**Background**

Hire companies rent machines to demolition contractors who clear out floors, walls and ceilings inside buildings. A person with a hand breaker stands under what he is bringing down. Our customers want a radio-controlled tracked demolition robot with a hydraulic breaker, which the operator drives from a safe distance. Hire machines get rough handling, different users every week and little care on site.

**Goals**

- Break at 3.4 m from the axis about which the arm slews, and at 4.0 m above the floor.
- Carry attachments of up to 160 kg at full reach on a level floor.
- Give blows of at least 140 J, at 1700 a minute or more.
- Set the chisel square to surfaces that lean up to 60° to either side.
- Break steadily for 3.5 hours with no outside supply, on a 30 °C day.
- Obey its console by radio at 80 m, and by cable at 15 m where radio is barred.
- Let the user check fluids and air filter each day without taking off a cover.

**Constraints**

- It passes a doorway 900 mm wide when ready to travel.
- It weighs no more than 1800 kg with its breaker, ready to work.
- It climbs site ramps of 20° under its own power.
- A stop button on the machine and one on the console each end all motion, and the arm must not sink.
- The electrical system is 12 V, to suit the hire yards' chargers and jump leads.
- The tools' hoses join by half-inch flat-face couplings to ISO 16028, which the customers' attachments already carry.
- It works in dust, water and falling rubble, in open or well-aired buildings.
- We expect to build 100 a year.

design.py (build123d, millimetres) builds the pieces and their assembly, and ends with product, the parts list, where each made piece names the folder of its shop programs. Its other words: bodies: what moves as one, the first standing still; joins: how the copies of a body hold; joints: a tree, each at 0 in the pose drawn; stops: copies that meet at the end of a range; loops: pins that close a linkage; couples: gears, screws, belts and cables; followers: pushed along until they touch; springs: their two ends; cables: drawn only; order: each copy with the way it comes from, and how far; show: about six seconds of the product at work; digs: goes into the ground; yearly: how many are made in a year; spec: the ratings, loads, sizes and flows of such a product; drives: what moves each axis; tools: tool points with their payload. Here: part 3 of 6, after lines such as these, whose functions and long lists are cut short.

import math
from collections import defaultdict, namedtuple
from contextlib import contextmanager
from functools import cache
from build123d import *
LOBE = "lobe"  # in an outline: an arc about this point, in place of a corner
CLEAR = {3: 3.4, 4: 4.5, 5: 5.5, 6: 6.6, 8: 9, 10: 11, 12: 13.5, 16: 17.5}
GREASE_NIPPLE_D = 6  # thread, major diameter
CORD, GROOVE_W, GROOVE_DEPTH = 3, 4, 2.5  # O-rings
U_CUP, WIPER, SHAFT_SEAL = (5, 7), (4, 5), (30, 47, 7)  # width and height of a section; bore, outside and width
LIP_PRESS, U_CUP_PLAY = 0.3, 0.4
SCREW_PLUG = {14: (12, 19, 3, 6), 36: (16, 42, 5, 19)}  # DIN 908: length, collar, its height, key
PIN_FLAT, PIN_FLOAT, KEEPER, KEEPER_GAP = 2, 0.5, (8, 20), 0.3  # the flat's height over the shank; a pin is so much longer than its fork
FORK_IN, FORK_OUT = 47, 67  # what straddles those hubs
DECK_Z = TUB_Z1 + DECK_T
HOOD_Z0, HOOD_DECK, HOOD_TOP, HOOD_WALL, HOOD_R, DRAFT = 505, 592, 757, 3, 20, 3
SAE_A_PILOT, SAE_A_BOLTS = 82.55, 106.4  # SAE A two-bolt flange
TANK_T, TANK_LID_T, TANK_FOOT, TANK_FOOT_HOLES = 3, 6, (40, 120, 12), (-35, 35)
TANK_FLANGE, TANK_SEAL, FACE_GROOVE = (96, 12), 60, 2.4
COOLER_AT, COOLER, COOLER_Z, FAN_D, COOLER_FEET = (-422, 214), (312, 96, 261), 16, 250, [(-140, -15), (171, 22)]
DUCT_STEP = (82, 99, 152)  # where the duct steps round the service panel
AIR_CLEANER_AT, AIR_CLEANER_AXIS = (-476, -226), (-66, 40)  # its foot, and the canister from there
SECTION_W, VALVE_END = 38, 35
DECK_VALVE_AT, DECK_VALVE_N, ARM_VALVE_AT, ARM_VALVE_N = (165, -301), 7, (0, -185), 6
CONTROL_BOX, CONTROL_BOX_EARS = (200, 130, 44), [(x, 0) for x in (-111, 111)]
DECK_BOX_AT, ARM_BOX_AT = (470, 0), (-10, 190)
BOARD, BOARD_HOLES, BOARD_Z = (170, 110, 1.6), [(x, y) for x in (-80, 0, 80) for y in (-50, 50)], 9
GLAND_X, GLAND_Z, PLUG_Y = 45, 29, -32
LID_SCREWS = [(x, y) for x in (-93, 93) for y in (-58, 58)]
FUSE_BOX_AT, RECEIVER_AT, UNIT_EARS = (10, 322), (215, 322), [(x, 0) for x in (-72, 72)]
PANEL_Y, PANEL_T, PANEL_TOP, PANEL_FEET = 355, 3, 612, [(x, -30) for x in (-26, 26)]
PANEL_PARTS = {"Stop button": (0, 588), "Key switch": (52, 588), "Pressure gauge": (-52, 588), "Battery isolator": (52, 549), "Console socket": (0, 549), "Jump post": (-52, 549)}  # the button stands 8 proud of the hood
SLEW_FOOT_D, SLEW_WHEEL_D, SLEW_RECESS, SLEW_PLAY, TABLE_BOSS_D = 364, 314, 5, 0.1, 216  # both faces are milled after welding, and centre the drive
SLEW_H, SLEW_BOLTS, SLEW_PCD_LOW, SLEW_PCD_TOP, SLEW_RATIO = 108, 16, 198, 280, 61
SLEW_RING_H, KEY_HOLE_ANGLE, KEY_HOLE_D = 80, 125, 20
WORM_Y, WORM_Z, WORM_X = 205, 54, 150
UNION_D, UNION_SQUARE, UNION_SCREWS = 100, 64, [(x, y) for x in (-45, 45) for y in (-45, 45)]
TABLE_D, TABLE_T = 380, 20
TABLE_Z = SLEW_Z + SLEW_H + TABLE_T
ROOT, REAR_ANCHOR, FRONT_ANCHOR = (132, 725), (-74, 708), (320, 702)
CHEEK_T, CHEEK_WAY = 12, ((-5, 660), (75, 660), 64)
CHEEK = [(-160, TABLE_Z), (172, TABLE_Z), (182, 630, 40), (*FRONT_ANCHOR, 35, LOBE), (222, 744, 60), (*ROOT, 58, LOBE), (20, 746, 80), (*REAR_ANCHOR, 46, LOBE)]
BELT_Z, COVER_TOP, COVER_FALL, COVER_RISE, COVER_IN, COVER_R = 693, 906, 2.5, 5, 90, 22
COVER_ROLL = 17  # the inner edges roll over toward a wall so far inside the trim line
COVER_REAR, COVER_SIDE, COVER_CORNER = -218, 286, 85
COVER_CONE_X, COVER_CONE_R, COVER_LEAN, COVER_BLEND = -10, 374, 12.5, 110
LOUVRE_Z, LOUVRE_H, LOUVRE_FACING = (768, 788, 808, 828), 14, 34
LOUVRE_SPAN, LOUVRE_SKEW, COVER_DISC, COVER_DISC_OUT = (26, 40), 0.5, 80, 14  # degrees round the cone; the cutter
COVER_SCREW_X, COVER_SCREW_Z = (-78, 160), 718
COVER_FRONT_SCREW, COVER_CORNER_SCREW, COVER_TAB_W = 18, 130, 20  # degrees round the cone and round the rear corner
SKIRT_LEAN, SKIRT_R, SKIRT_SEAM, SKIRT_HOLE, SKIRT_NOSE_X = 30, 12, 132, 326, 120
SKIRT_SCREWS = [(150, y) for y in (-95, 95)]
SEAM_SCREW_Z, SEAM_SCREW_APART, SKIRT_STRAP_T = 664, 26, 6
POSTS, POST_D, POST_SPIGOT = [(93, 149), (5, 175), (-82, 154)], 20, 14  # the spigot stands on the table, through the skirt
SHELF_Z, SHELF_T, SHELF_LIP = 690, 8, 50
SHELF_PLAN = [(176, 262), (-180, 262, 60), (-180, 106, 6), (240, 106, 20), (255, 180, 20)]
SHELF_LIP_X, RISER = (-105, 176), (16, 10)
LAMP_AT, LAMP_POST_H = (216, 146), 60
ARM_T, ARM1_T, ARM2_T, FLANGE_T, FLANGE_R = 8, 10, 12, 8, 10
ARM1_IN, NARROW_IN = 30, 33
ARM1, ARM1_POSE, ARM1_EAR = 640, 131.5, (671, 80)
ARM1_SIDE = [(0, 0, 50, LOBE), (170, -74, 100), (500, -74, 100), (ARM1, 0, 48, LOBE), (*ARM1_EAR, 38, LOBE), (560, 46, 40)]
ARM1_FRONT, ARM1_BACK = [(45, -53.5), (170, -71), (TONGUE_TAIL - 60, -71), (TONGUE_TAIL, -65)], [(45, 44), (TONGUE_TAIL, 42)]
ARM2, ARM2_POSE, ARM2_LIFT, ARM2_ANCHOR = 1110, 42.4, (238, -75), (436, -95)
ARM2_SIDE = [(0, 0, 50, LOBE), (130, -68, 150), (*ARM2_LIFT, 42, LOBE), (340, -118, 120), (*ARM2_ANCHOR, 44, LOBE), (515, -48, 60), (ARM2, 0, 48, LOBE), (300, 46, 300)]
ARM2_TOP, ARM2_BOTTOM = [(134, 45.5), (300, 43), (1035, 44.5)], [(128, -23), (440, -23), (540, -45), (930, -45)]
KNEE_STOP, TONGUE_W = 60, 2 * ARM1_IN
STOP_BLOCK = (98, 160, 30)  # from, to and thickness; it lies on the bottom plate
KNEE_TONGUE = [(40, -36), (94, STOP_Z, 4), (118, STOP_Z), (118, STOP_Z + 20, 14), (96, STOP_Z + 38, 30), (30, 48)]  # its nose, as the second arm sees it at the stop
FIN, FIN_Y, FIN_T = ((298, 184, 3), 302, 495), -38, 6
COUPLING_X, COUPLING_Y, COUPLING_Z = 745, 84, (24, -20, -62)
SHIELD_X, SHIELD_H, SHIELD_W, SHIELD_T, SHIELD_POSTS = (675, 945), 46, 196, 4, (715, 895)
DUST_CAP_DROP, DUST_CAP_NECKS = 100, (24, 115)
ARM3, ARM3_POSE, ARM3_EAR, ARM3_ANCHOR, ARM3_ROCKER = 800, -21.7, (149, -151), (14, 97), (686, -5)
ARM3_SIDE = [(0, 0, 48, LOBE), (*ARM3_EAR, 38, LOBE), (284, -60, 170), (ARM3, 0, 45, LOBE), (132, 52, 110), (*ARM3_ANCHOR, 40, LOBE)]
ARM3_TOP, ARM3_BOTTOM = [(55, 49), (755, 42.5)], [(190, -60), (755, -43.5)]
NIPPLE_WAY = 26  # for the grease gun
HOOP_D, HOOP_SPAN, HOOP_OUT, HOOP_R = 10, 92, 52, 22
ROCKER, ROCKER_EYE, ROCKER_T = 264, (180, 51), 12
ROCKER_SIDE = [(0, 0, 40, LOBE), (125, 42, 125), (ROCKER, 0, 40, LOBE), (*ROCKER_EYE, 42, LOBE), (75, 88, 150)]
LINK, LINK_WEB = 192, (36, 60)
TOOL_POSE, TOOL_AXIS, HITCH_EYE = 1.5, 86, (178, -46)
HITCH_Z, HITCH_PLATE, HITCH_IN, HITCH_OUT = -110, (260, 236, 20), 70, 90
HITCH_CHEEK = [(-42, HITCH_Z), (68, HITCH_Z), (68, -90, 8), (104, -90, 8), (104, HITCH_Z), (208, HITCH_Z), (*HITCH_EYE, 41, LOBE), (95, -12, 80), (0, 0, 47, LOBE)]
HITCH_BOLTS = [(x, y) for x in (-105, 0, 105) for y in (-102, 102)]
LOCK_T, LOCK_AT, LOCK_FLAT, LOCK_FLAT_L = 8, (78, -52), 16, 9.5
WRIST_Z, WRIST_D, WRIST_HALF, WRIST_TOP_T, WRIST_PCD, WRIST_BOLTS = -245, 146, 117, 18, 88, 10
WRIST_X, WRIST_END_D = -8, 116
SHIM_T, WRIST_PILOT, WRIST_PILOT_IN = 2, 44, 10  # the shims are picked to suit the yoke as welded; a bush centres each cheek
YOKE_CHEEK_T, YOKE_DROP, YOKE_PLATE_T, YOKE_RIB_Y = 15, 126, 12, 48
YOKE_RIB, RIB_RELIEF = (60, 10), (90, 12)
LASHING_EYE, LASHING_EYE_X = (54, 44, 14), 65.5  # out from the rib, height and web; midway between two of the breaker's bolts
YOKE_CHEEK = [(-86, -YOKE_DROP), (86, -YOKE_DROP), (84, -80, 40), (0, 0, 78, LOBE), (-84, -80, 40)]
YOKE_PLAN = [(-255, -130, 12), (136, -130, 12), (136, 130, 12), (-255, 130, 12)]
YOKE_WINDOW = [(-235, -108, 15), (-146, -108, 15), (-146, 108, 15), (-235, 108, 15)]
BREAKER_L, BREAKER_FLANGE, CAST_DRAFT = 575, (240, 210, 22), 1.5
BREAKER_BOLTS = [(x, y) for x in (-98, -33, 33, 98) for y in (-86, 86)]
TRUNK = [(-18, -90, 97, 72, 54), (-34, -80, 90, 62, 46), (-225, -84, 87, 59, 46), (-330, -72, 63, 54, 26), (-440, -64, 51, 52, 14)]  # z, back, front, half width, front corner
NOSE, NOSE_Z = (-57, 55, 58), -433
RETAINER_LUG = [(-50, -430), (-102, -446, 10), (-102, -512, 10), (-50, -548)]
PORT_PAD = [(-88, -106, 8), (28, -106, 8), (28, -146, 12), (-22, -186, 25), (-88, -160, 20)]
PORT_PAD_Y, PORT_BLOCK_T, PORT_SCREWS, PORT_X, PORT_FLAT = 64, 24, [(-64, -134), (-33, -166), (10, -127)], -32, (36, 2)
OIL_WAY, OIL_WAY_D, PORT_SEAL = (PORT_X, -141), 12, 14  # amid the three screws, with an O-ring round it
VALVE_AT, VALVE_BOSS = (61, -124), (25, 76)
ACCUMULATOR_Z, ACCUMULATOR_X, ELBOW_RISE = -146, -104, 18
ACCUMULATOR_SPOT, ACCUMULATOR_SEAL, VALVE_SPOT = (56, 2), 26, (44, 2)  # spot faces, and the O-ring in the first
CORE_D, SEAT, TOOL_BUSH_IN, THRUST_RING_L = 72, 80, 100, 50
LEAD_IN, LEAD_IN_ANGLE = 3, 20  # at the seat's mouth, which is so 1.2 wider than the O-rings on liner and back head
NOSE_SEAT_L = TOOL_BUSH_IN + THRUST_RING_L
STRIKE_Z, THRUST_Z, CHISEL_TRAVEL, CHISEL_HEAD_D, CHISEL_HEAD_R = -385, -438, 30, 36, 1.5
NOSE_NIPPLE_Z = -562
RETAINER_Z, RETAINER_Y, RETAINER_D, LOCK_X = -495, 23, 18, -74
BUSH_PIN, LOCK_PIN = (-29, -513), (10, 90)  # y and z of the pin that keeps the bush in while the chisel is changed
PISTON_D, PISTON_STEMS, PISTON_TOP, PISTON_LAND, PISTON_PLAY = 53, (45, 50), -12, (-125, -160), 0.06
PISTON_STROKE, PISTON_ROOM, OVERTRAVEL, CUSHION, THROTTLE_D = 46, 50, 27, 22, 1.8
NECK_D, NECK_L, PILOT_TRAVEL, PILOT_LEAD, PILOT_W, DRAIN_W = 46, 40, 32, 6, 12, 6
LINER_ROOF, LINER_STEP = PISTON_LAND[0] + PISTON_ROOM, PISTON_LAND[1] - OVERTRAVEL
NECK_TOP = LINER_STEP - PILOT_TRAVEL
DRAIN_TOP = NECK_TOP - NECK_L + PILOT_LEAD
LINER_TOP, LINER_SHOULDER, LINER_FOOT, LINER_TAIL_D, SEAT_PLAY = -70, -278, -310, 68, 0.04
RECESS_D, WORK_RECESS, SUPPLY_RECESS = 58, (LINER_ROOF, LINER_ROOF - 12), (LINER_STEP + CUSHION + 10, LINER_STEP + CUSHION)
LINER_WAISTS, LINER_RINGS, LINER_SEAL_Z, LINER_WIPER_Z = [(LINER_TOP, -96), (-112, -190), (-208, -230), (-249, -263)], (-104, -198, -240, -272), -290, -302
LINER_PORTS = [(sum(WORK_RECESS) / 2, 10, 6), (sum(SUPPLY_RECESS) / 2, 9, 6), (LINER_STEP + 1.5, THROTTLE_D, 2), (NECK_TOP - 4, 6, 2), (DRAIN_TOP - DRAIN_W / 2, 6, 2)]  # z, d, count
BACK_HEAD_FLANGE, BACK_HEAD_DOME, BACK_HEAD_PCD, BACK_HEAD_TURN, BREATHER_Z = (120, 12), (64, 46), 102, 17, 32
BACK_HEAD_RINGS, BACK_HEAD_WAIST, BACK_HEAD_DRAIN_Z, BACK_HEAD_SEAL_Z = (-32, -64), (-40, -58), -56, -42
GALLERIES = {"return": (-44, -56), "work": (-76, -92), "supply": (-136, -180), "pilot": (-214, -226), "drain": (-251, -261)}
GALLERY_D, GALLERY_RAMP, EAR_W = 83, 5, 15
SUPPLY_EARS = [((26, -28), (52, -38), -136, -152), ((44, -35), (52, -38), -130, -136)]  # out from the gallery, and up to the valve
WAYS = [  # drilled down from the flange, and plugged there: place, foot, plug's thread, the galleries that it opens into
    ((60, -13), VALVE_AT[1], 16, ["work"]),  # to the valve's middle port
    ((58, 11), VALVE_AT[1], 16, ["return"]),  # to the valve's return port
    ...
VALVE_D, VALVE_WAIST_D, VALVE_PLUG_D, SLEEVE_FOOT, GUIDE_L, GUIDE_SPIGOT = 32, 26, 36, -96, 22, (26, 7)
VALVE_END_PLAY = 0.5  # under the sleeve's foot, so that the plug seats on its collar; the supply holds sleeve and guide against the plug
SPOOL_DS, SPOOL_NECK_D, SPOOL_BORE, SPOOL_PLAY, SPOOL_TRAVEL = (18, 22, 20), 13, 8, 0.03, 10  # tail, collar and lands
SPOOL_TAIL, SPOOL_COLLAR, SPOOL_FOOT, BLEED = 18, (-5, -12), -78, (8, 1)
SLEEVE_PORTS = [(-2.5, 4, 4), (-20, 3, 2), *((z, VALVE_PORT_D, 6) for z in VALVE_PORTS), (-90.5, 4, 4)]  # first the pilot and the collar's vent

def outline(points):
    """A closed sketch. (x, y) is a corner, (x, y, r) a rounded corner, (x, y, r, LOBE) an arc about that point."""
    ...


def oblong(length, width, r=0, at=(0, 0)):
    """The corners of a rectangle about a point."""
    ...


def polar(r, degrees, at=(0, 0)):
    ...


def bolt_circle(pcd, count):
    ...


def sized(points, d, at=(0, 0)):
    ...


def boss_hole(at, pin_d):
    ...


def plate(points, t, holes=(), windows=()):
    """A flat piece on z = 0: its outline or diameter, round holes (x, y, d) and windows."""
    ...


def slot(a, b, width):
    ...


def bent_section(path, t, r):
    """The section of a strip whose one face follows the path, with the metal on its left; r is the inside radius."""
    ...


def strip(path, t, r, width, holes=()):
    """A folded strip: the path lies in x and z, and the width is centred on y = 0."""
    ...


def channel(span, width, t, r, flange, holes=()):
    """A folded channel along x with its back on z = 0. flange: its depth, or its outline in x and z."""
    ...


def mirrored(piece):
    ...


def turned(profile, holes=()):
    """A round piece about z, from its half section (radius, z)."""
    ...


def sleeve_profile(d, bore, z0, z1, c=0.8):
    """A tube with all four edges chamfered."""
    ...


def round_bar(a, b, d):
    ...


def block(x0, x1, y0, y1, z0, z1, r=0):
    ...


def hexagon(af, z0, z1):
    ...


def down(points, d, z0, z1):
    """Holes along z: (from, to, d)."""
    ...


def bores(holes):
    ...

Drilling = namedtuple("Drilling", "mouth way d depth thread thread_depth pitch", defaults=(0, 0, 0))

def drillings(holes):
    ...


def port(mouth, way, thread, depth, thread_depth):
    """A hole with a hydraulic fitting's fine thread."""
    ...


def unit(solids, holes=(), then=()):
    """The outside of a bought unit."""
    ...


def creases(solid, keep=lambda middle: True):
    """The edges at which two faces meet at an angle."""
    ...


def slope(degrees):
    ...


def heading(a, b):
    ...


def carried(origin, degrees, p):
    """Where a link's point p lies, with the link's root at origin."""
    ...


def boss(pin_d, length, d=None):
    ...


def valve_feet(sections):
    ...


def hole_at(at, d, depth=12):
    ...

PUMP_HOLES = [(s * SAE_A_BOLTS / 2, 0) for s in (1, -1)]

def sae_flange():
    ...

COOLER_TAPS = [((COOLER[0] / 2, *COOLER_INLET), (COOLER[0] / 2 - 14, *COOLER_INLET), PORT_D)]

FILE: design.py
def make_cooler_pack():
    """The fan on the engine's side, then oil cooler and radiator; a fence and a foam strip close a duct with the hood's corner."""
    half, deep, top, middle, (x, y, z) = COOLER[0] / 2, COOLER[1], COOLER_Z + COOLER[2], COOLER_Z + COOLER[2] / 2, DUCT_STEP
    fences = [(x - 3, [(y - 3, 0), (152, 0), (162, 30), (160, z), (y - 3, z)]), (half - 3, [(0, 0), (y, 0), (y, z - 3), (160, z - 3), (158, 262), (146, 280), (0, 280)])]
    solids = [block(-half, half, 0, deep, 0, top), block(12 - half, half, 0, deep, top, 280)]
    solids += [*(Solid.extrude(Plane.YZ.offset(at) * outline(points), (3, 0, 0)) for at, points in fences), block(x - 3, half, y - 3, y, 0, z), block(x - 3, half, y - 3, 160, z - 3, z)]
    solids += [round_bar((0, -36, middle), (0, 0, middle), FAN_D + 8), *(block(a - 15, a + 15, b - 15, b + 15, 0, 5) for a, b in COOLER_FEET)]
    fins = [block(10 - half, half - 10, deep - 6, deep, at, at + 7) for at in range(COOLER_Z + 10, top - 12, 16)]
    return unit(solids, fins + bores([*down(COOLER_FEET, CLEAR[8], 0, 5), *COOLER_TAPS, ((0, -37, middle), (0, -8, middle), FAN_D)]), [round_bar((0, -42, middle), (0, -6, middle), 90)])


AIR_CLEANER_FEET = [(x, 0) for x in TANK_FOOT_HOLES]


def make_air_cleaner():
    """Its cap points to the rear."""
    y, z = AIR_CLEANER_AXIS
    solids = [round_bar((-70, y, z), (100, y, z), 94), round_bar((-100, y, z), (-70, y, z), 98), block(-55, 55, -48, 16, 0, 5), round_bar((0, y, z), (0, 20, z), 40)]
    return unit(solids, bores(down(AIR_CLEANER_FEET, CLEAR[10], 0, 5)))


def valve_bank(sections, extra=()):
    """Proportional sections between two end plates, with a coil at each end of each spool and two ports on top."""
    half = sections * SECTION_W / 2
    middles = [(k + 0.5) * SECTION_W - half for k in range(sections)]
    solids = [block(-half, half, -32, 32, 0, 78), block(-half - VALVE_END, half + VALVE_END, -28, 28, 0, 50)]
    solids += [round_bar((x, -72, 38), (x, 72, 38), 34) for x in middles] + bores(down([(x, y) for x in middles for y in (-16, 16)], 18, 78, 88))
    return unit([*solids, *extra], bores(down(valve_feet(sections), CLEAR[8], 0, 50)))

def make_deck_valve_bank():
    """The coil on its end plate shifts the travel motors into high gear."""
    end = DECK_VALVE_N * SECTION_W / 2 + VALVE_END
    return valve_bank(DECK_VALVE_N, [round_bar((end, -14, 32), (end + 48, -14, 32), 26)])


def make_arm_valve_bank():
    return valve_bank(ARM_VALVE_N)


CONTROL_BOX_TAPS = down(BOARD_HOLES, 3, BOARD_Z, 1.5) + down(LID_SCREWS, 4, CONTROL_BOX[2], CONTROL_BOX[2] - 12)


def make_control_box():
    length, width, height = CONTROL_BOX
    solids = [block(-length / 2, length / 2, -width / 2, width / 2, 0, height, 6), block(-length / 2 - 20, length / 2 + 20, -15, 15, 0, 4)]
    solids += [round_bar((x, -width / 2 - 10, GLAND_Z), (x, -width / 2 + 1, GLAND_Z), 24) for x in (-GLAND_X, GLAND_X)]
    posts = bores(down(BOARD_HOLES, 7, 2, BOARD_Z) + down(LID_SCREWS, 10, 2, height))
    shell = unit(solids, [block(3 - length / 2, length / 2 - 3, 3 - width / 2, width / 2 - 3, 3, height, 3)], posts)
    ways = [((x, -width / 2 - 11, GLAND_Z), (x, -width / 2 + 4, GLAND_Z), 14) for x in (-GLAND_X, GLAND_X)]
    return unit([shell], bores(CONTROL_BOX_TAPS + ways + down(CONTROL_BOX_EARS, CLEAR[6], 0, 4)))


def make_control_box_lid():
    return plate(oblong(*CONTROL_BOX[:2], 6), 3, sized(LID_SCREWS, CLEAR[4]))


def make_valve_driver_board():
    return plate(oblong(*BOARD[:2]), BOARD[2], sized(BOARD_HOLES, 3.2))


def eared_box(height, extra):
    return unit([block(-60, 60, -36, 36, 0, height, 6), block(-82, 82, -12, 12, 0, 4), *extra], bores(down(UNIT_EARS, CLEAR[6], 0, 4)))


def make_fuse_and_relay_box():
    return eared_box(62, [block(-52, 0, -28, 28, 62, 72, 4), block(8, 52, -28, 28, 62, 80, 4)])


def make_radio_receiver():
    return eared_box(46, [round_bar((40, 0, 46), (40, 0, 110), 10)])


def make_service_panel():
    """An angle on the deck behind the hood's window: x is outward, y runs to the rear."""
    holes = [((-10, -x, z - DECK_Z), (10, -x, z - DECK_Z), 22.5) for x, z in PANEL_PARTS.values()] + down([(y, -x) for x, y in PANEL_FEET], CLEAR[6], -1, 4)
    return strip([(-42, 0), (0, 0), (0, PANEL_TOP - DECK_Z)], PANEL_T, PANEL_T, 156, bores(holes))


def panel_part(front):
    return turned([(0, -38), (10, -38), (10, -14), (11, -14), (11, 0), *front])


def make_stop_button():
    return panel_part([(14.5, 0), (14.5, 11), (11, 11), (11, 20), (20, 20), (20, 31), (12, 38), (0, 39)])


def make_key_switch():
    return unit([panel_part([(14.5, 0), (14.5, 11), (9, 14), (0, 14)]), block(-10, 10, -1.5, 1.5, 13, 30)])


def make_pressure_gauge():
    return panel_part([(21, 0), (21, 24), (19, 24), (19, 22), (0, 22)])


def make_battery_isolator():
    return unit([panel_part([(14.5, 0), (14.5, 10), (0, 10)]), block(-4, 4, -16, 16, 9, 24, 3)])


def make_console_socket():
    """It takes the console's cable, and is capped while the radio is in use."""
    return panel_part([(14.5, 0), (14.5, 4), (12, 4), (12, 18), (0, 18)])


def make_jump_post():
    """A stud under a cap."""
    return panel_part([(14.5, 0), (14.5, 5), (10, 7), (9, 24), (0, 24)])


def make_panel_nut():
    return unit([hexagon(27, 0, 6)], [round_bar((0, 0, 0), (0, 0, 6), 22)])


# ================================================================ Slew drive and rotary union

WORM_ENDS = [(x, WORM_Y, WORM_Z) for x in (-WORM_X, WORM_X)]
SLEW_MOTOR_TAPS = [((-WORM_X, WORM_Y + y, WORM_Z), (20 - WORM_X, WORM_Y + y, WORM_Z), 10) for y, _ in PUMP_HOLES]
SLEW_TOP_TAPS = down(bolt_circle(SLEW_PCD_TOP, SLEW_BOLTS), 12, SLEW_H, SLEW_H - 26)


def make_slew_housing():
    ring = turned([(86, 0), (SLEW_FOOT_D / 2, 0), (SLEW_FOOT_D / 2, 26), (192, 30), (192, 84), (158, 92), (158, 82), (181, 82), (181, 30), (112, 30), (112, 50), (118, 56), (112, 62), (112, SLEW_RING_H), (86, SLEW_RING_H)])
    tube = [round_bar(*WORM_ENDS, 84), block(-WORM_X, 24 - WORM_X, WORM_Y - 68, WORM_Y + 68, WORM_Z - 47, WORM_Z + 47)]
    room = [round_bar((0, 0, 30), (0, 0, 82), 362).cut(round_bar((0, 0, 30), (0, 0, 82), 240)), round_bar((0, 0, 82), (0, 0, SLEW_H), 316)]
    ways = [(WORM_ENDS[0], (6 - WORM_X, WORM_Y, WORM_Z), SAE_A_PILOT), (WORM_ENDS[0], (WORM_X - 10, WORM_Y, WORM_Z), 40.05), ((-70, WORM_Y, WORM_Z), (70, WORM_Y, WORM_Z), 51)]
    return unit([ring, *tube], room + bores(ways + SLEW_MOTOR_TAPS + down(bolt_circle(SLEW_PCD_LOW, SLEW_BOLTS), CLEAR[12], 0, SLEW_RING_H)))


def make_slew_wheel():
    return turned([(112.1, 31), (179.5, 31), (179.5, 81), (SLEW_WHEEL_D / 2, 81), (SLEW_WHEEL_D / 2, SLEW_H), (112.1, SLEW_H), (112.1, 62.1), (118.2, 56), (112.1, 49.9)], bores(SLEW_TOP_TAPS))


def make_slew_worm():
    return turned([(12.5, 7 - WORM_X), (20, 7 - WORM_X), (20, -69.5), (25, -69.5), (25, 69.5), (20, 69.5), (20, WORM_X - 10.5), (0, WORM_X - 10.5), (0, 46 - WORM_X), (12.5, 46 - WORM_X)], [block(-4, 4, 0, 15.8, 7 - WORM_X, 46 - WORM_X)])


def make_slew_motor_case():
    body = [round_bar((0, 0, 13), (0, 0, 150), 84), block(-30, 30, -44, 44, 20, 80, 6)]
    return unit(sae_flange() + body, bores(down(PUMP_HOLES, CLEAR[10], 0, 13) + down([(0, 0)], 25.05, -6, 60) + down([(0, 0)], 50, 30, 60)))


def make_slew_motor_shaft():
    return unit([round_bar((0, 0, -44), (0, 0, 31), 24.98), round_bar((0, 0, 30.5), (0, 0, 59.5), 49), block(-3.98, 3.98, 0, 15.5, -42, -10)])


UNION_TOP = TABLE_Z - DECK_Z


def make_union_body():
    solids = [round_bar((0, 0, -85), (0, 0, 70), UNION_D), block(-56, 56, -56, 56, 0, 12, 10)]
    return unit(solids, bores(down([(0, 0)], 60.05, -70, 70) + down([(0, 0)], 72, -70, -55) + down(UNION_SCREWS, CLEAR[8], 0, 12)))


def make_union_spindle():
    half = UNION_SQUARE / 2
    return unit([round_bar((0, 0, -69.5), (0, 0, -55.5), 71), round_bar((0, 0, -56), (0, 0, 110), 60), block(-half, half, -half, half, 100, UNION_TOP + 40, 8), round_bar((0, 0, UNION_TOP + 40), (0, 0, UNION_TOP + 70), 44)])


# ================================================================ Turret

POST_PLACES = [(x, s * y) for x, y in POSTS for s in (1, -1)]
KEY_HOLE = polar(SLEW_PCD_LOW / 2, KEY_HOLE_ANGLE)


def make_turret_table(recessed=True):
    holes = sized(bolt_circle(SLEW_PCD_TOP, SLEW_BOLTS), CLEAR[12]) + sized(POST_PLACES, 8) + sized(SKIRT_SCREWS, 6) + [(*KEY_HOLE, KEY_HOLE_D)]
    with BuildPart() as part:
        add(plate(TABLE_D, TABLE_T + SLEW_RECESS, holes, [oblong(UNION_SQUARE + 1, UNION_SQUARE + 1, 8)]))
        if recessed:
            add(plate(SLEW_WHEEL_D + SLEW_PLAY, SLEW_RECESS, [(0, 0, TABLE_BOSS_D)]), mode=Mode.SUBTRACT)
    return part.part


def make_turret_cheek():
    return plate(CHEEK, CHEEK_T, [boss_hole(ROOT, 40), boss_hole(REAR_ANCHOR, 30), boss_hole(FRONT_ANCHOR, 30)], [slot(*CHEEK_WAY)])


def turret_shell(z0, z1, side_lean, front_lean):
    """The turret's plan at its belt line, carried from z0 to z1; the walls lean in going up."""
    with BuildPart() as part:
        grown = (BELT_Z - z0) * slope(side_lean)
        back, side, r = COVER_REAR - grown, COVER_SIDE + grown, COVER_CORNER + grown
        extrude(Pos(0, 0, z0) * outline([(back, -side, r), (520, -side), (520, side), (back, side, r)]), amount=z1 - z0, taper=side_lean)
        radii = [COVER_CONE_R - (z - BELT_Z) * slope(front_lean) for z in (z0 - 1, z1 + 1)]
        cone = Solid.make_cone(*radii, z1 - z0 + 2, Plane((COVER_CONE_X, 0, z0 - 1), x_dir=(-1, 0, 0), z_dir=(0, 0, 1)))
        add(block(COVER_CONE_X, 600, -400, 400, z0, z1).cut(cone), mode=Mode.SUBTRACT)
    return part.part


@cache
def cover_body(z0):
    """The left cover's outside as a solid, carried down to z0."""
    top = Plane((0, COVER_IN, COVER_TOP), z_dir=(slope(COVER_FALL), -slope(COVER_RISE), 1))
    with BuildPart() as part:
        add(turret_shell(z0, COVER_TOP + 45, DRAFT, COVER_LEAN))
        fillet(creases(part.part, lambda p: z0 + 1 < p.Z < COVER_TOP), COVER_BLEND)
        split(bisect_by=top, keep=Keep.BOTTOM)
        split(bisect_by=Plane((0, COVER_IN - COVER_ROLL, BELT_Z), z_dir=(0, 1, -slope(DRAFT))), keep=Keep.TOP)
        fillet(creases(part.part, lambda p: p.Z > z0 + 1), COVER_R)
    return part.part


@cache
def cover_room():
    return offset(cover_body(BELT_Z - 40), -HOOD_WALL, mode=Mode.PRIVATE)


def on_cone(degrees, z, lean):
    """A place on the turret's round front, with z pointing out of it."""
    return Pos(COVER_CONE_X, 0, z) * Rot(0, 0, degrees) * Pos(COVER_CONE_R - (z - BELT_Z) * slope(lean), 0, 0) * Rot(0, 90 - lean, 0)


# Each louvre: its lower edge, and the radius and angles of the arc that the disc cutter's middle follows
LOUVRES = [(z, COVER_CONE_R - (z - BELT_Z) * slope(COVER_LEAN) + COVER_DISC_OUT, LOUVRE_SPAN[0], LOUVRE_SPAN[1] + k * LOUVRE_SKEW) for k, z in enumerate(LOUVRE_Z)]


# The cover's round walls that have a screw: their centre, the screw's direction, their radius at the belt line, and their lean
COVER_TABS = [((COVER_CONE_X, 0), COVER_FRONT_SCREW, COVER_CONE_R, COVER_LEAN), ((COVER_REAR + COVER_CORNER, COVER_SIDE - COVER_CORNER), COVER_CORNER_SCREW, COVER_CORNER, DRAFT)]


def cover_screws(side):
    """The screws' places on a cover, with z pointing out of it."""
    walls = [*(((x, 0), 90, COVER_SIDE, DRAFT) for x in COVER_SCREW_X), *COVER_TABS]
    return [Pos(x, side * y, COVER_SCREW_Z) * Rot(0, 0, side * degrees) * Pos(r - (COVER_SCREW_Z - BELT_Z) * slope(lean), 0, 0) * Rot(0, 90 - lean, 0) for (x, y), degrees, r, lean in walls]


@cache
def make_left_turret_cover():
    with BuildPart() as part:
        add(cover_body(BELT_Z))
        add(cover_room(), mode=Mode.SUBTRACT)
        split(bisect_by=Plane.ZX.offset(COVER_IN), keep=Keep.TOP)
        for z, r, first, last in LOUVRES:
            with BuildSketch(Plane.XY.offset(z)):
                with BuildLine(mode=Mode.PRIVATE) as arc:
                    CenterArc((COVER_CONE_X, 0), r, first, last - first)
                SlotArc(arc.edge(), COVER_DISC)
            extrude(amount=LOUVRE_H, mode=Mode.SUBTRACT)
        add([hole_at(at, CLEAR[6], 6) for at in cover_screws(1)], mode=Mode.SUBTRACT)
    return part.part


def make_right_turret_cover():
    return mirrored(make_left_turret_cover())


@cache
def skirt_body(z1):
    """The whole skirt's outside as a solid, carried up to z1."""
    with BuildPart() as part:
        add(turret_shell(TABLE_Z, z1, -SKIRT_LEAN, -SKIRT_LEAN))
        fillet(creases(part.part, lambda p: TABLE_Z + 1 < p.Z < z1 - 1), COVER_BLEND - 20)
        fillet(creases(part.part, lambda p: p.Z < TABLE_Z + 1), SKIRT_R)
    return part.part


@cache
def skirt_room():
    return offset(skirt_body(BELT_Z + 40), -HOOD_WALL, mode=Mode.PRIVATE)


SEAM_R = COVER_CONE_R - (BELT_Z - SEAM_SCREW_Z) * slope(SKIRT_LEAN)
SEAM_ANGLE = math.degrees(math.asin(SKIRT_SEAM / SEAM_R))


def on_seam(side, way):
    """Across the skirt's seam: way is -1 for the screw in the nose, 1 for that in the side, 0 for the middle."""
    return on_cone(side * SEAM_ANGLE, SEAM_SCREW_Z, -SKIRT_LEAN) * Pos(0, side * way * SEAM_SCREW_APART / 2, 0)


def skirt_piece(keep, holes):
    with BuildPart() as part:
        add(skirt_body(BELT_Z - 1))
        add(skirt_room(), mode=Mode.SUBTRACT)
        add(keep, mode=Mode.INTERSECT)
        add([round_bar((0, 0, TABLE_Z - 1), (0, 0, TABLE_Z + 6), SKIRT_HOLE), *holes], mode=Mode.SUBTRACT)
    return part.part


@cache
def make_left_skirt():
    holes = bores(down(POSTS, POST_SPIGOT + 1, TABLE_Z - 1, TABLE_Z + 4)) + [hole_at(on_seam(1, 1), CLEAR[6], 6)]
    return skirt_piece(block(-400, 400, SKIRT_SEAM + 0.5, 400, TABLE_Z - 5, BELT_Z), holes)


def make_right_skirt():
    return mirrored(make_left_skirt())


SKIRT_NOTCH = oblong(2 * 186, 2 * (FORK_IN + CHEEK_T + 9), 8)


def make_skirt_nose():
    holes = bores(down(SKIRT_SCREWS, CLEAR[6], TABLE_Z - 1, TABLE_Z + 4)) + [hole_at(on_seam(s, -1), CLEAR[6], 6) for s in (1, -1)]
    notch = Solid.extrude(Pos(0, 0, TABLE_Z - 1) * outline(SKIRT_NOTCH), (0, 0, 7))
    return skirt_piece(block(SKIRT_NOSE_X, 400, 0.5 - SKIRT_SEAM, SKIRT_SEAM - 0.5, TABLE_Z - 5, BELT_Z), [notch, *holes])


def make_skirt_strap():
    return plate(slot((0, -SEAM_SCREW_APART / 2), (0, SEAM_SCREW_APART / 2), 16), SKIRT_STRAP_T, [(0, s * SEAM_SCREW_APART / 2, 6) for s in (1, -1)])


def make_shelf_post():
    b, r, spigot, top = CLEAR[8] / 2, POST_D / 2, POST_SPIGOT / 2, SHELF_Z - TABLE_Z
    return turned([(b, 0), (spigot - 0.5, 0), (spigot, 0.5), (spigot, HOOD_WALL), (r, HOOD_WALL), (r, top - 0.5), (r - 0.5, top), (b + 0.5, top), (b, top - 0.5)])


def shelf_lip(root, wall, lean):
    """The section of a lip, from root to the inside of a wall that stands so far out at the belt line."""
    inside = lambda z: wall - HOOD_WALL / math.cos(math.radians(lean)) - (z + SHELF_Z - BELT_Z) * slope(lean)
    return bent_section([(root, 0), (inside(0), 0), (inside(SHELF_LIP), SHELF_LIP)], SHELF_T, 1.5 * SHELF_T)


def shelf(holes):
    """The left shelf, on z = 0, with a lip and two tabs for the cover's screws."""
    nose = [carried(*COVER_TABS[0][:2], (COVER_CONE_R - 49, s * COVER_TAB_W / 2)) for s in (-1, 1)]
    with BuildPart() as part:
        add(plate([*SHELF_PLAN[:-1], *nose, SHELF_PLAN[-1]], SHELF_T, [*sized(POSTS, CLEAR[8]), (*LAMP_AT, CLEAR[8]), *holes]))
        extrude(Plane.YZ.offset(SHELF_LIP_X[0]) * shelf_lip(SHELF_PLAN[0][1] - 1, COVER_SIDE, DRAFT), amount=SHELF_LIP_X[1] - SHELF_LIP_X[0], dir=(1, 0, 0))
        for centre, degrees, r, lean in COVER_TABS:
            chord = math.sqrt(r**2 - (COVER_TAB_W / 2 + 1) ** 2)
            extrude(Pos(*centre) * Rot(0, 0, degrees) * (Plane.XZ * shelf_lip(r - 49, chord, lean)), amount=COVER_TAB_W / 2, both=True)
        add([hole_at(Pos(0, 0, -SHELF_Z) * at, 6, 14) for at in cover_screws(1)], mode=Mode.SUBTRACT)
    return part.part


def make_left_shelf():
    return shelf(sized(CONTROL_BOX_EARS, 6, ARM_BOX_AT))


def make_right_shelf():
    return mirrored(shelf(sized(valve_feet(ARM_VALVE_N), 8, (ARM_VALVE_AT[0], -ARM_VALVE_AT[1]))))


def make_riser():
    return turned(sleeve_profile(RISER[0], CLEAR[8], 0, RISER[1], 0.5))


def make_lamp_post():
    return turned(sleeve_profile(POST_D, CLEAR[8], 0, LAMP_POST_H, 0.5))


LAMP_TAPS = down([(0, 0)], 8, 0, 20)


def make_work_lamp():
    housing = Solid.extrude(Plane.YZ.offset(-18) * outline(oblong(86, 80, 12, (0, 46))), (40, 0, 0))
    cups = [((22, y, z), (17, y, z), 22) for y in (-26, 0, 26) for z in (21, 46, 71)]
    return unit([housing, round_bar((0, 0, 0), (0, 0, 8), 22)], bores(cups + LAMP_TAPS))


# ================================================================ Arm: welded boxes


def flange(path, half, down_side=False, holes=()):
    """The top or bottom plate between two side plates; the path is its outer face."""
    return strip(path[::-1] if down_side else path, FLANGE_T, FLANGE_R, 2 * half, holes)


def make_first_arm_side():
    return plate(ARM1_SIDE, ARM1_T, [boss_hole((0, 0), 40), boss_hole((ARM1, 0), 40), boss_hole(ARM1_EAR, 30)])


def make_first_arm_front():
    return flange(ARM1_FRONT, ARM1_IN)


def make_first_arm_back():
    return flange(ARM1_BACK, ARM1_IN, True)


KNEE_NIPPLE = Drilling((ARM1, -50, TONGUE_W / 2), (0, 1, 0), 22, 22)  # the way to the hub's nipple


def make_knee_tongue(holes=(KNEE_NIPPLE,)):
    """The hub passes through it, and its tail carries the flanges on."""
    turn, (*_, before, front), (_, back) = ARM2_POSE + KNEE_STOP - ARM1_POSE, ARM1_FRONT, ARM1_BACK
    nose = [(*carried((ARM1, 0), turn, p), *p[2:]) for p in KNEE_TONGUE]
    tail = [back, (back[0], back[1] - FLANGE_T - 4), polar(FLANGE_T + 4, heading(before, front) + 90, front), front]
    with BuildPart() as part:
        add(plate([*nose, *tail, (ARM1 - 20, KNEE_NIPPLE.mouth[1])], TONGUE_W, [boss_hole((ARM1, 0), 40)]))
        if holes:
            add(drillings(holes), mode=Mode.SUBTRACT)
    return part.part


def make_stop_block():
    near, far, t = STOP_BLOCK
    return plate(oblong(far - near, 2 * FORK_IN, 0, ((near + far) / 2, 0)), t)


def make_second_arm_side():
    return plate(ARM2_SIDE, ARM2_T, [boss_hole((0, 0), 40), boss_hole((ARM2, 0), 40), boss_hole(ARM2_LIFT, 30), boss_hole(ARM2_ANCHOR, 30)])


def make_second_arm_top():
    return flange(ARM2_TOP, FORK_IN, True)


def make_second_arm_bottom():
    return flange(ARM2_BOTTOM, FORK_IN)


def make_third_arm_side():
    holes = [boss_hole((0, 0), 40), boss_hole((ARM3, 0), 40), boss_hole(ARM3_EAR, 30), boss_hole(ARM3_ANCHOR, 30), boss_hole(ARM3_ROCKER, 30)]
    return plate(ARM3_SIDE, ARM_T, holes)


def make_third_arm_top():
    square = heading(*ARM3_TOP) + 90
    a, b = (polar(r, square, ARM3_ROCKER) for r in (0, 80))
    return flange(ARM3_TOP, NARROW_IN, True, [round_bar((a[0], 0, a[1]), (b[0], 0, b[1]), NIPPLE_WAY)])


def make_third_arm_bottom():
    return flange(ARM3_BOTTOM, NARROW_IN)


def make_hose_hoop():
    half = HOOP_SPAN / 2
    with BuildPart() as part:
        with BuildLine() as path:
            FilletPolyline((-half, 0, 0), (-half, 0, HOOP_OUT), (half, 0, HOOP_OUT), (half, 0, 0), radius=HOOP_R)
        with BuildSketch():
            with Locations((-half, 0)):
                Circle(HOOP_D / 2)
        sweep(path=path.wire())
    return part.part


def arm2_top(x):
    """The height of the second arm's top plate."""
    (x0, z0), (x1, z1) = ARM2_TOP[1:]
    return z0 + (z1 - z0) * (x - x0) / (x1 - x0)


def make_arm_fin():
    return plate([FIN[0], (FIN[1], arm2_top(FIN[1])), (FIN[2], arm2_top(FIN[2])), (FIN[2], arm2_top(FIN[2]) + 8)], FIN_T)


def make_coupling_bracket():
    y0 = FORK_IN + ARM2_T
    return plate([(y0, COUPLING_Z[-1] - 22), (COUPLING_Y + 24, COUPLING_Z[-1] - 22, 12), (COUPLING_Y + 24, COUPLING_Z[0] + 21, 12), (y0, COUPLING_Z[0] + 21)], ARM_T, [(COUPLING_Y, z, 20) for z in COUPLING_Z])


def make_shield_post():
    return plate(oblong(70, SHIELD_H), ARM_T)


def make_coupling_shield():
    return channel(SHIELD_X, SHIELD_W, SHIELD_T, SHIELD_T, 26)


def make_quick_coupling():
    """Bulkhead fitting, flat-face coupling to ISO 16028, and the ferrule of the tool's hose."""
    steps = [(-66, -8, 19), (-8, 0, 20), (8, 44, 25), (56, 108, 32), (108, 128, 25), (140, 200, 24)]
    return unit([*(round_bar((0, 0, a), (0, 0, b), d) for a, b, d in steps), hexagon(27, 0, 10), hexagon(27, 44, 56), hexagon(27, 128, 140)])


def make_dust_cap():
    """A ring round the coupling's neck, a strap, and the cap that hangs from it."""
    ring = round_bar((0, 0, 0), (0, 0, 5), 32)
    x, z = polar(DUST_CAP_DROP, -ARM2_POSE)
    strap = [round_bar((0, -14, 2.5), (0, -38, 2.5), 4.8), round_bar((0, -35, 2.5), (x, -35, z), 4.6)]
    return unit([ring, *strap, round_bar((x, -28, z), (x, -52, z), 32)], [round_bar((0, 0, 0), (0, 0, 5), 25), round_bar((x, -40, z), (x, -52, z), 24)])


def make_rocker():
    return plate(ROCKER_SIDE, ROCKER_T, [boss_hole((0, 0), 30), boss_hole((ROCKER, 0), 30), boss_hole(ROCKER_EYE, 30)])


def make_push_link_web():
    return plate(oblong(LINK - 30, LINK_WEB[0], 0, (LINK / 2, 0)), LINK_WEB[1], [boss_hole((0, 0), 30), boss_hole((LINK, 0), 30)])


# ================================================================ Hitch and wrist


def make_hitch_plate():
    return plate(oblong(*HITCH_PLATE[:2], 14), HITCH_PLATE[2], sized(HITCH_BOLTS, CLEAR[12]))


def make_hitch_cheek():
    return plate(HITCH_CHEEK, CHEEK_T, [boss_hole((0, 0), 40), boss_hole(HITCH_EYE, 30), (*LOCK_AT, 10)])


def make_hitch_rear_boss():
    return boss(40, HITCH_OUT - FORK_IN)


def make_hitch_front_boss():
    return boss(30, HITCH_OUT - FORK_IN)


def make_hitch_lock():
    """A flag on the rear pin's flat, screwed to the cheek."""
    with BuildPart() as part:
        add(plate([(0, 0, 34, LOBE), (*LOCK_AT, 18, LOBE)], LOCK_T, [(0, 0, 40.3), (*LOCK_AT, CLEAR[10])]))
        add(block(LOCK_FLAT + KEEPER_GAP, 22, -14, 14, 0, LOCK_T))
    return part.part


def make_lock_spacer():
    return turned(sleeve_profile(28, CLEAR[10], 0, HITCH_OUT - HITCH_IN - CHEEK_T))


WRIST_HOLES = bolt_circle(WRIST_PCD, WRIST_BOLTS)
WRIST_TAPS = [((s * WRIST_HALF, y, z), (s * (WRIST_HALF - 21), y, z), 10) for y, z in WRIST_HOLES for s in (1, -1)]
WRIST_UP = HITCH_Z - HITCH_PLATE[2] - WRIST_Z


def make_wrist_housing():
    """The helical actuator's barrel, its saddle and top plate."""
    end, top = WRIST_HALF - 2, WRIST_UP - WRIST_TOP_T
    solids = [round_bar((-end, 0, 0), (end, 0, 0), WRIST_D), block(-end + 8, end - 8, -52, 52, 0, top), Pos(-WRIST_X, 0, 0) * block(*(s * v / 2 for v in HITCH_PLATE[:2] for s in (-1, 1)), top, WRIST_UP, 14)]
    solids += [round_bar((s * end, 0, 0), (s * (end - 24), 0, 0), WRIST_D + 8) for s in (1, -1)]
    holes = [((-end, 0, 0), (end, 0, 0), 100.1), *[((s * end, 0, 0), (s * (end - 20), 0, 0), WRIST_END_D + 0.1) for s in (1, -1)], *down([(x - WRIST_X, y) for x, y in HITCH_BOLTS], CLEAR[12], top, WRIST_UP)]
    return unit(solids, bores(holes))


def make_wrist_shaft():
    spans = [(-WRIST_HALF, 21.5 - WRIST_HALF, WRIST_END_D), (-WRIST_HALF, WRIST_HALF, 100), (WRIST_HALF - 21.5, WRIST_HALF, WRIST_END_D)]
    pilots = [((s * WRIST_HALF, 0, 0), (s * (WRIST_HALF - WRIST_PILOT_IN), 0, 0), WRIST_PILOT + 0.1) for s in (1, -1)]
    return unit([round_bar((a, 0, 0), (b, 0, 0), d) for a, b, d in spans], bores(WRIST_TAPS + pilots))


YOKE_HALF = WRIST_HALF + SHIM_T


def make_wrist_cheek():
    return plate(YOKE_CHEEK, YOKE_CHEEK_T, [(0, 0, WRIST_PILOT), *sized(WRIST_HOLES, CLEAR[10])])


def make_wrist_shim():
    return plate(WRIST_END_D - 2, SHIM_T, [(0, 0, WRIST_PILOT + 0.5), *sized(WRIST_HOLES, CLEAR[10])])


def make_centring_bush():
    return turned(sleeve_profile(WRIST_PILOT + 0.04, 32, -YOKE_CHEEK_T - SHIM_T - WRIST_PILOT_IN, 0))


def make_wrist_rib():
    """It bridges the back head's screws."""
    (back, _), (front, _), *top = oblong(2 * YOKE_HALF, YOKE_RIB[0], 0, (WRIST_X, YOKE_RIB[0] / 2))
    half, high = RIB_RELIEF[0] / 2, RIB_RELIEF[1]
    return plate([(back, 0), (-half, 0), (-half, high, 6), (half, high, 6), (half, 0), (front, 0), *top], YOKE_RIB[1])


def make_lashing_eye():
    """It stands square to its rib, which closes the strap's way on the inner side; x points away from the rib."""
    out, high, web = LASHING_EYE
    return plate([(0, high - web), (out - web, high - web, 8), (out - web, 0), (out, 0), (out, high, 14), (0, high)], YOKE_CHEEK_T)


def make_breaker_plate():
    """The back head's flange centres it."""
    return plate(YOKE_PLAN, YOKE_PLATE_T, [*sized(BREAKER_BOLTS, CLEAR[12]), (0, 0, BACK_HEAD_FLANGE[0] + 0.6)], [YOKE_WINDOW])


def make_breather():
    """It vents the room over the piston."""
    return unit([round_bar((0, 0, -8), (0, 0, 0), 10), hexagon(13, 0, 5), round_bar((0, 0, 5), (0, 0, 14), 11)], bores(down([(0, 0)], 6, -8, 11)))


# ================================================================ Breaker: z = 0 on its flange, the chisel points down


def drafted(points, half):
    """A pad that stands out to both sides of the parting plane y = 0."""
    face = Plane.XZ * outline(points)
    return [Solid.extrude_taper(face, (0, s * half, 0), CAST_DRAFT) for s in (1, -1)]


def trunk_section(z, back, front, half, r, r_back=12):
    lean = half * slope(CAST_DRAFT)
    side = [(front - lean, half, r), (back + lean, half, r_back)]
    return Pos(0, 0, z) * outline([(front, 0), *side, (back, 0), *[(x, -y, c) for x, y, c in side[::-1]]])


@cache
def breaker_casting(stock=0):
    """The body as it leaves the sand, without its core; stock is left on the flange and the nose."""
    length, width, t = BREAKER_FLANGE
    with BuildPart() as part:
        loft([trunk_section(*row) for row in TRUNK], ruled=True)
        add(drafted([(-length / 2, stock + 3), (length / 2, stock + 3), (length / 2, -t), (-length / 2, -t)], width / 2))
        add(drafted([(NOSE[0], NOSE_Z, 8), (NOSE[1], NOSE_Z, 8), (NOSE[1], -BREAKER_L - stock - 3), (NOSE[0], -BREAKER_L - stock - 3)], NOSE[2]))
        add(drafted(RETAINER_LUG, NOSE[2] - 8))
        add(drafted(PORT_PAD, PORT_PAD_Y + stock))
        add(drafted([polar(VALVE_BOSS[0] + 4, a, VALVE_AT) + (20,) for a in range(30, 390, 60)], VALVE_BOSS[1]))
        add(drafted([(-70, ACCUMULATOR_Z + 72), (ACCUMULATOR_X, ACCUMULATOR_Z + 62, 8), (ACCUMULATOR_X, ACCUMULATOR_Z - 80, 8), (-70, ACCUMULATOR_Z - 92)], 50))
    return part.part


def galleries():
    r, out = SEAT / 2 - 1, GALLERY_D / 2
    rings = [turned([(0, a + GALLERY_RAMP), (r, a + GALLERY_RAMP), (out, a), (out, b), (r, b - GALLERY_RAMP), (0, b - GALLERY_RAMP)]) for a, b in GALLERIES.values()]
    ears = [*SUPPLY_EARS, *(((0, 0), at, *GALLERIES[name]) for at, _, _, names in WAYS for name in names)]
    return rings + [Solid.extrude(Pos(0, 0, top) * outline(slot(a, b, EAR_W)), (0, 0, foot - top)) for a, b, top, foot in ears]

VALVE_FACE_Y, ACCUMULATOR_FACE_X = VALVE_BOSS[1] - VALVE_SPOT[1], ACCUMULATOR_X + ACCUMULATOR_SPOT[1]
VALVE_Y = VALVE_FACE_Y - SCREW_PLUG[VALVE_PLUG_D][0] - GUIDE_L
VALVE_FLOOR_Y = VALVE_Y + SLEEVE_FOOT - VALVE_END_PLAY


def make_breaker_body():
    along_y = lambda at, a, b, d: round_bar((at[0], a, at[1]), (at[0], b, at[1]), d)
    along_x = lambda depth, d: round_bar((ACCUMULATOR_X - 1, 0, ACCUMULATOR_Z), (ACCUMULATOR_FACE_X + depth, 0, ACCUMULATOR_Z), d)
    with BuildPart() as part:
        add(breaker_casting())
        add(block(-200, 200, -200, 200, -BREAKER_L, 0), mode=Mode.INTERSECT)
        add(bores(down([(0, 0)], CORE_D, 0, -BREAKER_L) + down([(0, 0)], SEAT, 0, LINER_SHOULDER) + down([(0, 0)], SEAT, -BREAKER_L, NOSE_SEAT_L - BREAKER_L)), mode=Mode.SUBTRACT)
        add(turned([(0, 0), (SEAT / 2 + LEAD_IN * slope(LEAD_IN_ANGLE), 0), (SEAT / 2, -LEAD_IN), (0, -LEAD_IN)]), mode=Mode.SUBTRACT)
        add(galleries(), mode=Mode.SUBTRACT)
        add([along_y(OIL_WAY, s * (PORT_PAD_Y - FACE_GROOVE), s * (PORT_PAD_Y + 1), PORT_SEAL + 2 * CORD) for s in (1, -1)], mode=Mode.SUBTRACT)
        add([along_x(0, ACCUMULATOR_SPOT[0]), along_x(FACE_GROOVE, ACCUMULATOR_SEAL + 2 * CORD)], mode=Mode.SUBTRACT)
        add([along_y(VALVE_AT, VALVE_BOSS[1] + 1, y, d) for y, d in ((VALVE_FACE_Y, VALVE_SPOT[0]), (VALVE_FLOOR_Y, VALVE_D))], mode=Mode.SUBTRACT)
        add(drillings(BREAKER_DRILLS), mode=Mode.SUBTRACT)
    return part.part


def radial(rows, outside, bore):
    """Rings of holes through a tube's wall: (z, d, count)."""
    ways = [(z, d, polar(1, 90 + 360 * k / count)) for z, d, count in rows for k in range(count)]
    return [Drilling((x * outside / 2, y * outside / 2, z), (-x, -y, 0), d, (outside - bore) / 2 + 1.5) for z, d, (x, y) in ways]


BACK_HEAD_SCREWS = [polar(BACK_HEAD_PCD / 2, 45 + BACK_HEAD_TURN + 90 * k) for k in range(4)]
FLANGE_TAPS = [Drilling((x, y, 0), (0, 0, -1), 10.2, BREAKER_FLANGE[2] + 4, 12, BREAKER_FLANGE[2] + 3) for x, y in BREAKER_BOLTS]
HEAD_TAPS = [Drilling((x, y, 0), (0, 0, -1), 8.5, 27, 10, 22) for x, y in BACK_HEAD_SCREWS]
BLOCK_TAPS = [Drilling((x, s * PORT_PAD_Y, z), (0, -s, 0), 6.8, 16, 8, 13.5) for x, z in PORT_SCREWS for s in (1, -1)]
OIL_WAYS = [Drilling((OIL_WAY[0], s * PORT_PAD_Y, OIL_WAY[1]), (0, -s, 0), OIL_WAY_D, depth) for s, depth in ((-1, 46), (1, 19))]  # supply, return
WAY_DRILLS = [port((*at, 0), (0, 0, -1), thread, -foot, 16) for at, foot, thread, _ in WAYS]
VALVE_PILOT = Drilling((VALVE_AT[0], VALVE_BOSS[1], VALVE_AT[1]), (0, -1, 0), 25, VALVE_BOSS[1] - VALVE_FLOOR_Y)
VALVE_THREAD = port((VALVE_AT[0], VALVE_FACE_Y, VALVE_AT[1]), VALVE_PILOT.way, VALVE_PLUG_D, 22, 19)
ACCUMULATOR_BORE = Drilling((ACCUMULATOR_FACE_X, 0, ACCUMULATOR_Z), (1, 0, 0), 22, 70, 24, 22)
RETAINER_BORE = Drilling((RETAINER_LUG[1][0], RETAINER_Y, RETAINER_Z), (1, 0, 0), RETAINER_D + 0.5, 142)
KNOCK_OUT = Drilling((NOSE[1], RETAINER_Y, RETAINER_Z), (-1, 0, 0), 10, 20)  # for the drift that drives the retainer out
BUSH_PIN_BORES = [Drilling((NOSE[1], *BUSH_PIN), (-1, 0, 0), LOCK_PIN[0], 104), Drilling((RETAINER_LUG[1][0], *BUSH_PIN), (1, 0, 0), 8, 58)]  # and its drift's
NOSE_NIPPLE = Drilling((NOSE[0], 0, NOSE_NIPPLE_Z), (1, 0, 0), 5, 22, GREASE_NIPPLE_D, 9)
LOCK_BORE = Drilling((LOCK_X, 8 - NOSE[2], RETAINER_Z), (0, 1, 0), LOCK_PIN[0], 2 * NOSE[2] - 14)
TOOLING_HOLE = Drilling((-91, -52, -208), (0, 1, 0), 9, 106)  # for the fixture
BREAKER_DRILLS = [TOOLING_HOLE, VALVE_PILOT, VALVE_THREAD, ACCUMULATOR_BORE, RETAINER_BORE, KNOCK_OUT, *BUSH_PIN_BORES, NOSE_NIPPLE, LOCK_BORE, *OIL_WAYS, *WAY_DRILLS, *BLOCK_TAPS, *HEAD_TAPS, *FLANGE_TAPS]
PORT_TOP = PORT_PAD[0][1] - PORT_FLAT[1]
HOSE_PORT = port((PORT_X, PORT_TOP, PORT_BLOCK_T / 2), (0, -1, 0), 16, PORT_TOP - OIL_WAY[1] + 4, 17)


def block_way(side):
    """From the face that lies on the breaker to the hose's port."""
    return Drilling((*OIL_WAY, PORT_BLOCK_T * (side > 0)), (0, 0, -side), OIL_WAY_D, PORT_BLOCK_T / 2)


def port_block(side):
    with BuildPart() as part:
        add(plate(PORT_PAD, PORT_BLOCK_T, sized(PORT_SCREWS, CLEAR[8]), [oblong(PORT_FLAT[0], 2 * PORT_FLAT[1], 0, (PORT_X, PORT_PAD[0][1]))]))
        add(drillings([HOSE_PORT, block_way(side)]), mode=Mode.SUBTRACT)
    return part.part


def make_left_port_block():
    return port_block(1)


def make_right_port_block():
    return port_block(-1)


def recess(r, floor, top, foot):
    """A groove in a face of radius r, as points of a profile that runs downward."""
    return [(r, top), (floor, top), (floor, foot), (r, foot)]


def ringed(r, waist, rings, waists):
    """The O-rings' grooves and the waists on an outside of radius r, in their order downward."""
    grooves = [recess(r, r - GROOVE_DEPTH, z + GROOVE_W / 2, z - GROOVE_W / 2) for z in rings] + [recess(r, waist, *span) for span in waists]
    return [p for groove in sorted(grooves, key=lambda g: -g[0][1]) for p in groove]


def u_cup_groove(stem, top):
    return recess(stem, stem + U_CUP[0], top, top - U_CUP[1] - 2 * U_CUP_PLAY)


LINER_DRILLS = radial(LINER_PORTS, CORE_D, PISTON_STEMS[1])


def make_breaker_liner(holes=LINER_DRILLS):
    r, waist, tail, room, land, low = (d / 2 for d in (SEAT - SEAT_PLAY, CORE_D, LINER_TAIL_D, RECESS_D, PISTON_D, PISTON_STEMS[1]))
    bore = [(room + 0.5, LINER_TOP), (room, LINER_TOP - 0.5), (room, WORK_RECESS[1]), (land + 0.5, WORK_RECESS[1]), (land, WORK_RECESS[1] - 0.5)]
    bore += [*recess(land, room, *SUPPLY_RECESS), (land, LINER_STEP), (low, LINER_STEP)]
    bore += recess(low, low + 2, NECK_TOP, NECK_TOP - PILOT_W) + recess(low, low + 2, DRAIN_TOP, DRAIN_TOP - DRAIN_W)
    bore += [*u_cup_groove(low, LINER_SEAL_Z), *recess(low, low + WIPER[0], LINER_WIPER_Z, LINER_WIPER_Z - WIPER[1]), (low, LINER_FOOT + 0.5), (low + 0.5, LINER_FOOT)]
    outside = [(waist - 0.5, LINER_TOP), (waist, LINER_TOP - 0.5), (waist, LINER_WAISTS[0][1]), (r, LINER_WAISTS[0][1]), *ringed(r, waist, LINER_RINGS, LINER_WAISTS[1:])]
    outside += [(r, LINER_SHOULDER + 1), (r - 1, LINER_SHOULDER), (tail, LINER_SHOULDER), (tail, LINER_FOOT + 1), (tail - 1, LINER_FOOT)]
    return turned(bore + outside[::-1], drillings(holes))


BREATHER_PORT = port((BACK_HEAD_DOME[0] / 2, 0, BREATHER_Z), (-1, 0, 0), 10, 14, 12)
BACK_HEAD_DRILLS = [BREATHER_PORT, *radial([(BACK_HEAD_DRAIN_Z, 4, 2)], LINER_TAIL_D, PISTON_STEMS[0]), *(Drilling((*at, BACK_HEAD_FLANGE[1]), (0, 0, -1), CLEAR[10], BACK_HEAD_FLANGE[1] + 1) for at in BACK_HEAD_SCREWS)]
BACK_HEAD_ROOF = PISTON_TOP + PISTON_ROOM + 2


def make_back_head(holes=BACK_HEAD_DRILLS):
    """It guides the upper stem, drains what leaks along it ahead of the seal, and holds the liner in."""
    r, spigot, stem, rim, dome = (d / 2 for d in (SEAT - SEAT_PLAY, RECESS_D - SEAT_PLAY, PISTON_STEMS[0], BACK_HEAD_FLANGE[0], BACK_HEAD_DOME[0]))
    t, top, shoulder = BACK_HEAD_FLANGE[1], BACK_HEAD_DOME[1], LINER_TOP + 0.2
    outside = [(0, top), (dome - 3, top), (dome, top - 3), (dome, t), (rim - 1, t), (rim, t - 1), (rim, 0), (r, 0), *ringed(r, LINER_TAIL_D / 2, BACK_HEAD_RINGS, [BACK_HEAD_WAIST])]
    outside += [(r, shoulder + 1), (r - 1, shoulder), (spigot, shoulder), (spigot, LINER_ROOF + 0.5), (spigot - 0.5, LINER_ROOF)]
    bore = [(0, BACK_HEAD_ROOF), (stem, BACK_HEAD_ROOF), *u_cup_groove(stem, BACK_HEAD_SEAL_Z), *recess(stem, stem + 2, BACK_HEAD_DRAIN_Z + 2, BACK_HEAD_DRAIN_Z - 2), (stem, LINER_ROOF + 0.5), (stem + 0.5, LINER_ROOF)]
    return turned(outside + bore[::-1], drillings(holes))


def make_breaker_piston():
    """The land seals by its fit and two balancing grooves. On an idle blow it passes the supply's recess,
    and the oil that it traps, which leaves by the two throttle holes at up to 90 MPa, stops it 5 mm short of the step."""
    up, land, low = ((d - PISTON_PLAY) / 2 for d in (PISTON_STEMS[0], PISTON_D, PISTON_STEMS[1]))
    top, foot = PISTON_LAND
    grooves = [p for z in (top - 9, foot + 9 + GROOVE_W) for p in recess(land, land - 1, z, z - GROOVE_W)]
    middle = [(up, top), (land, top), *grooves, (land, foot), (low, foot), *recess(low, NECK_D / 2, NECK_TOP, NECK_TOP - NECK_L)]
    return turned([(0, PISTON_TOP), (up - 1, PISTON_TOP), (up, PISTON_TOP - 2), *middle, (low, STRIKE_Z + 3), (low - 1, STRIKE_Z), (0, STRIKE_Z)])


SLEEVE_STEP = SPOOL_COLLAR[1] - SPOOL_TRAVEL
SLEEVE_DRILLS = radial(SLEEVE_PORTS, VALVE_WAIST_D, SPOOL_DS[2])
BLEED_HOLE = Drilling((SPOOL_DS[0] / 2, 0, BLEED[0]), (-1, 0, 0), BLEED[1], 6)
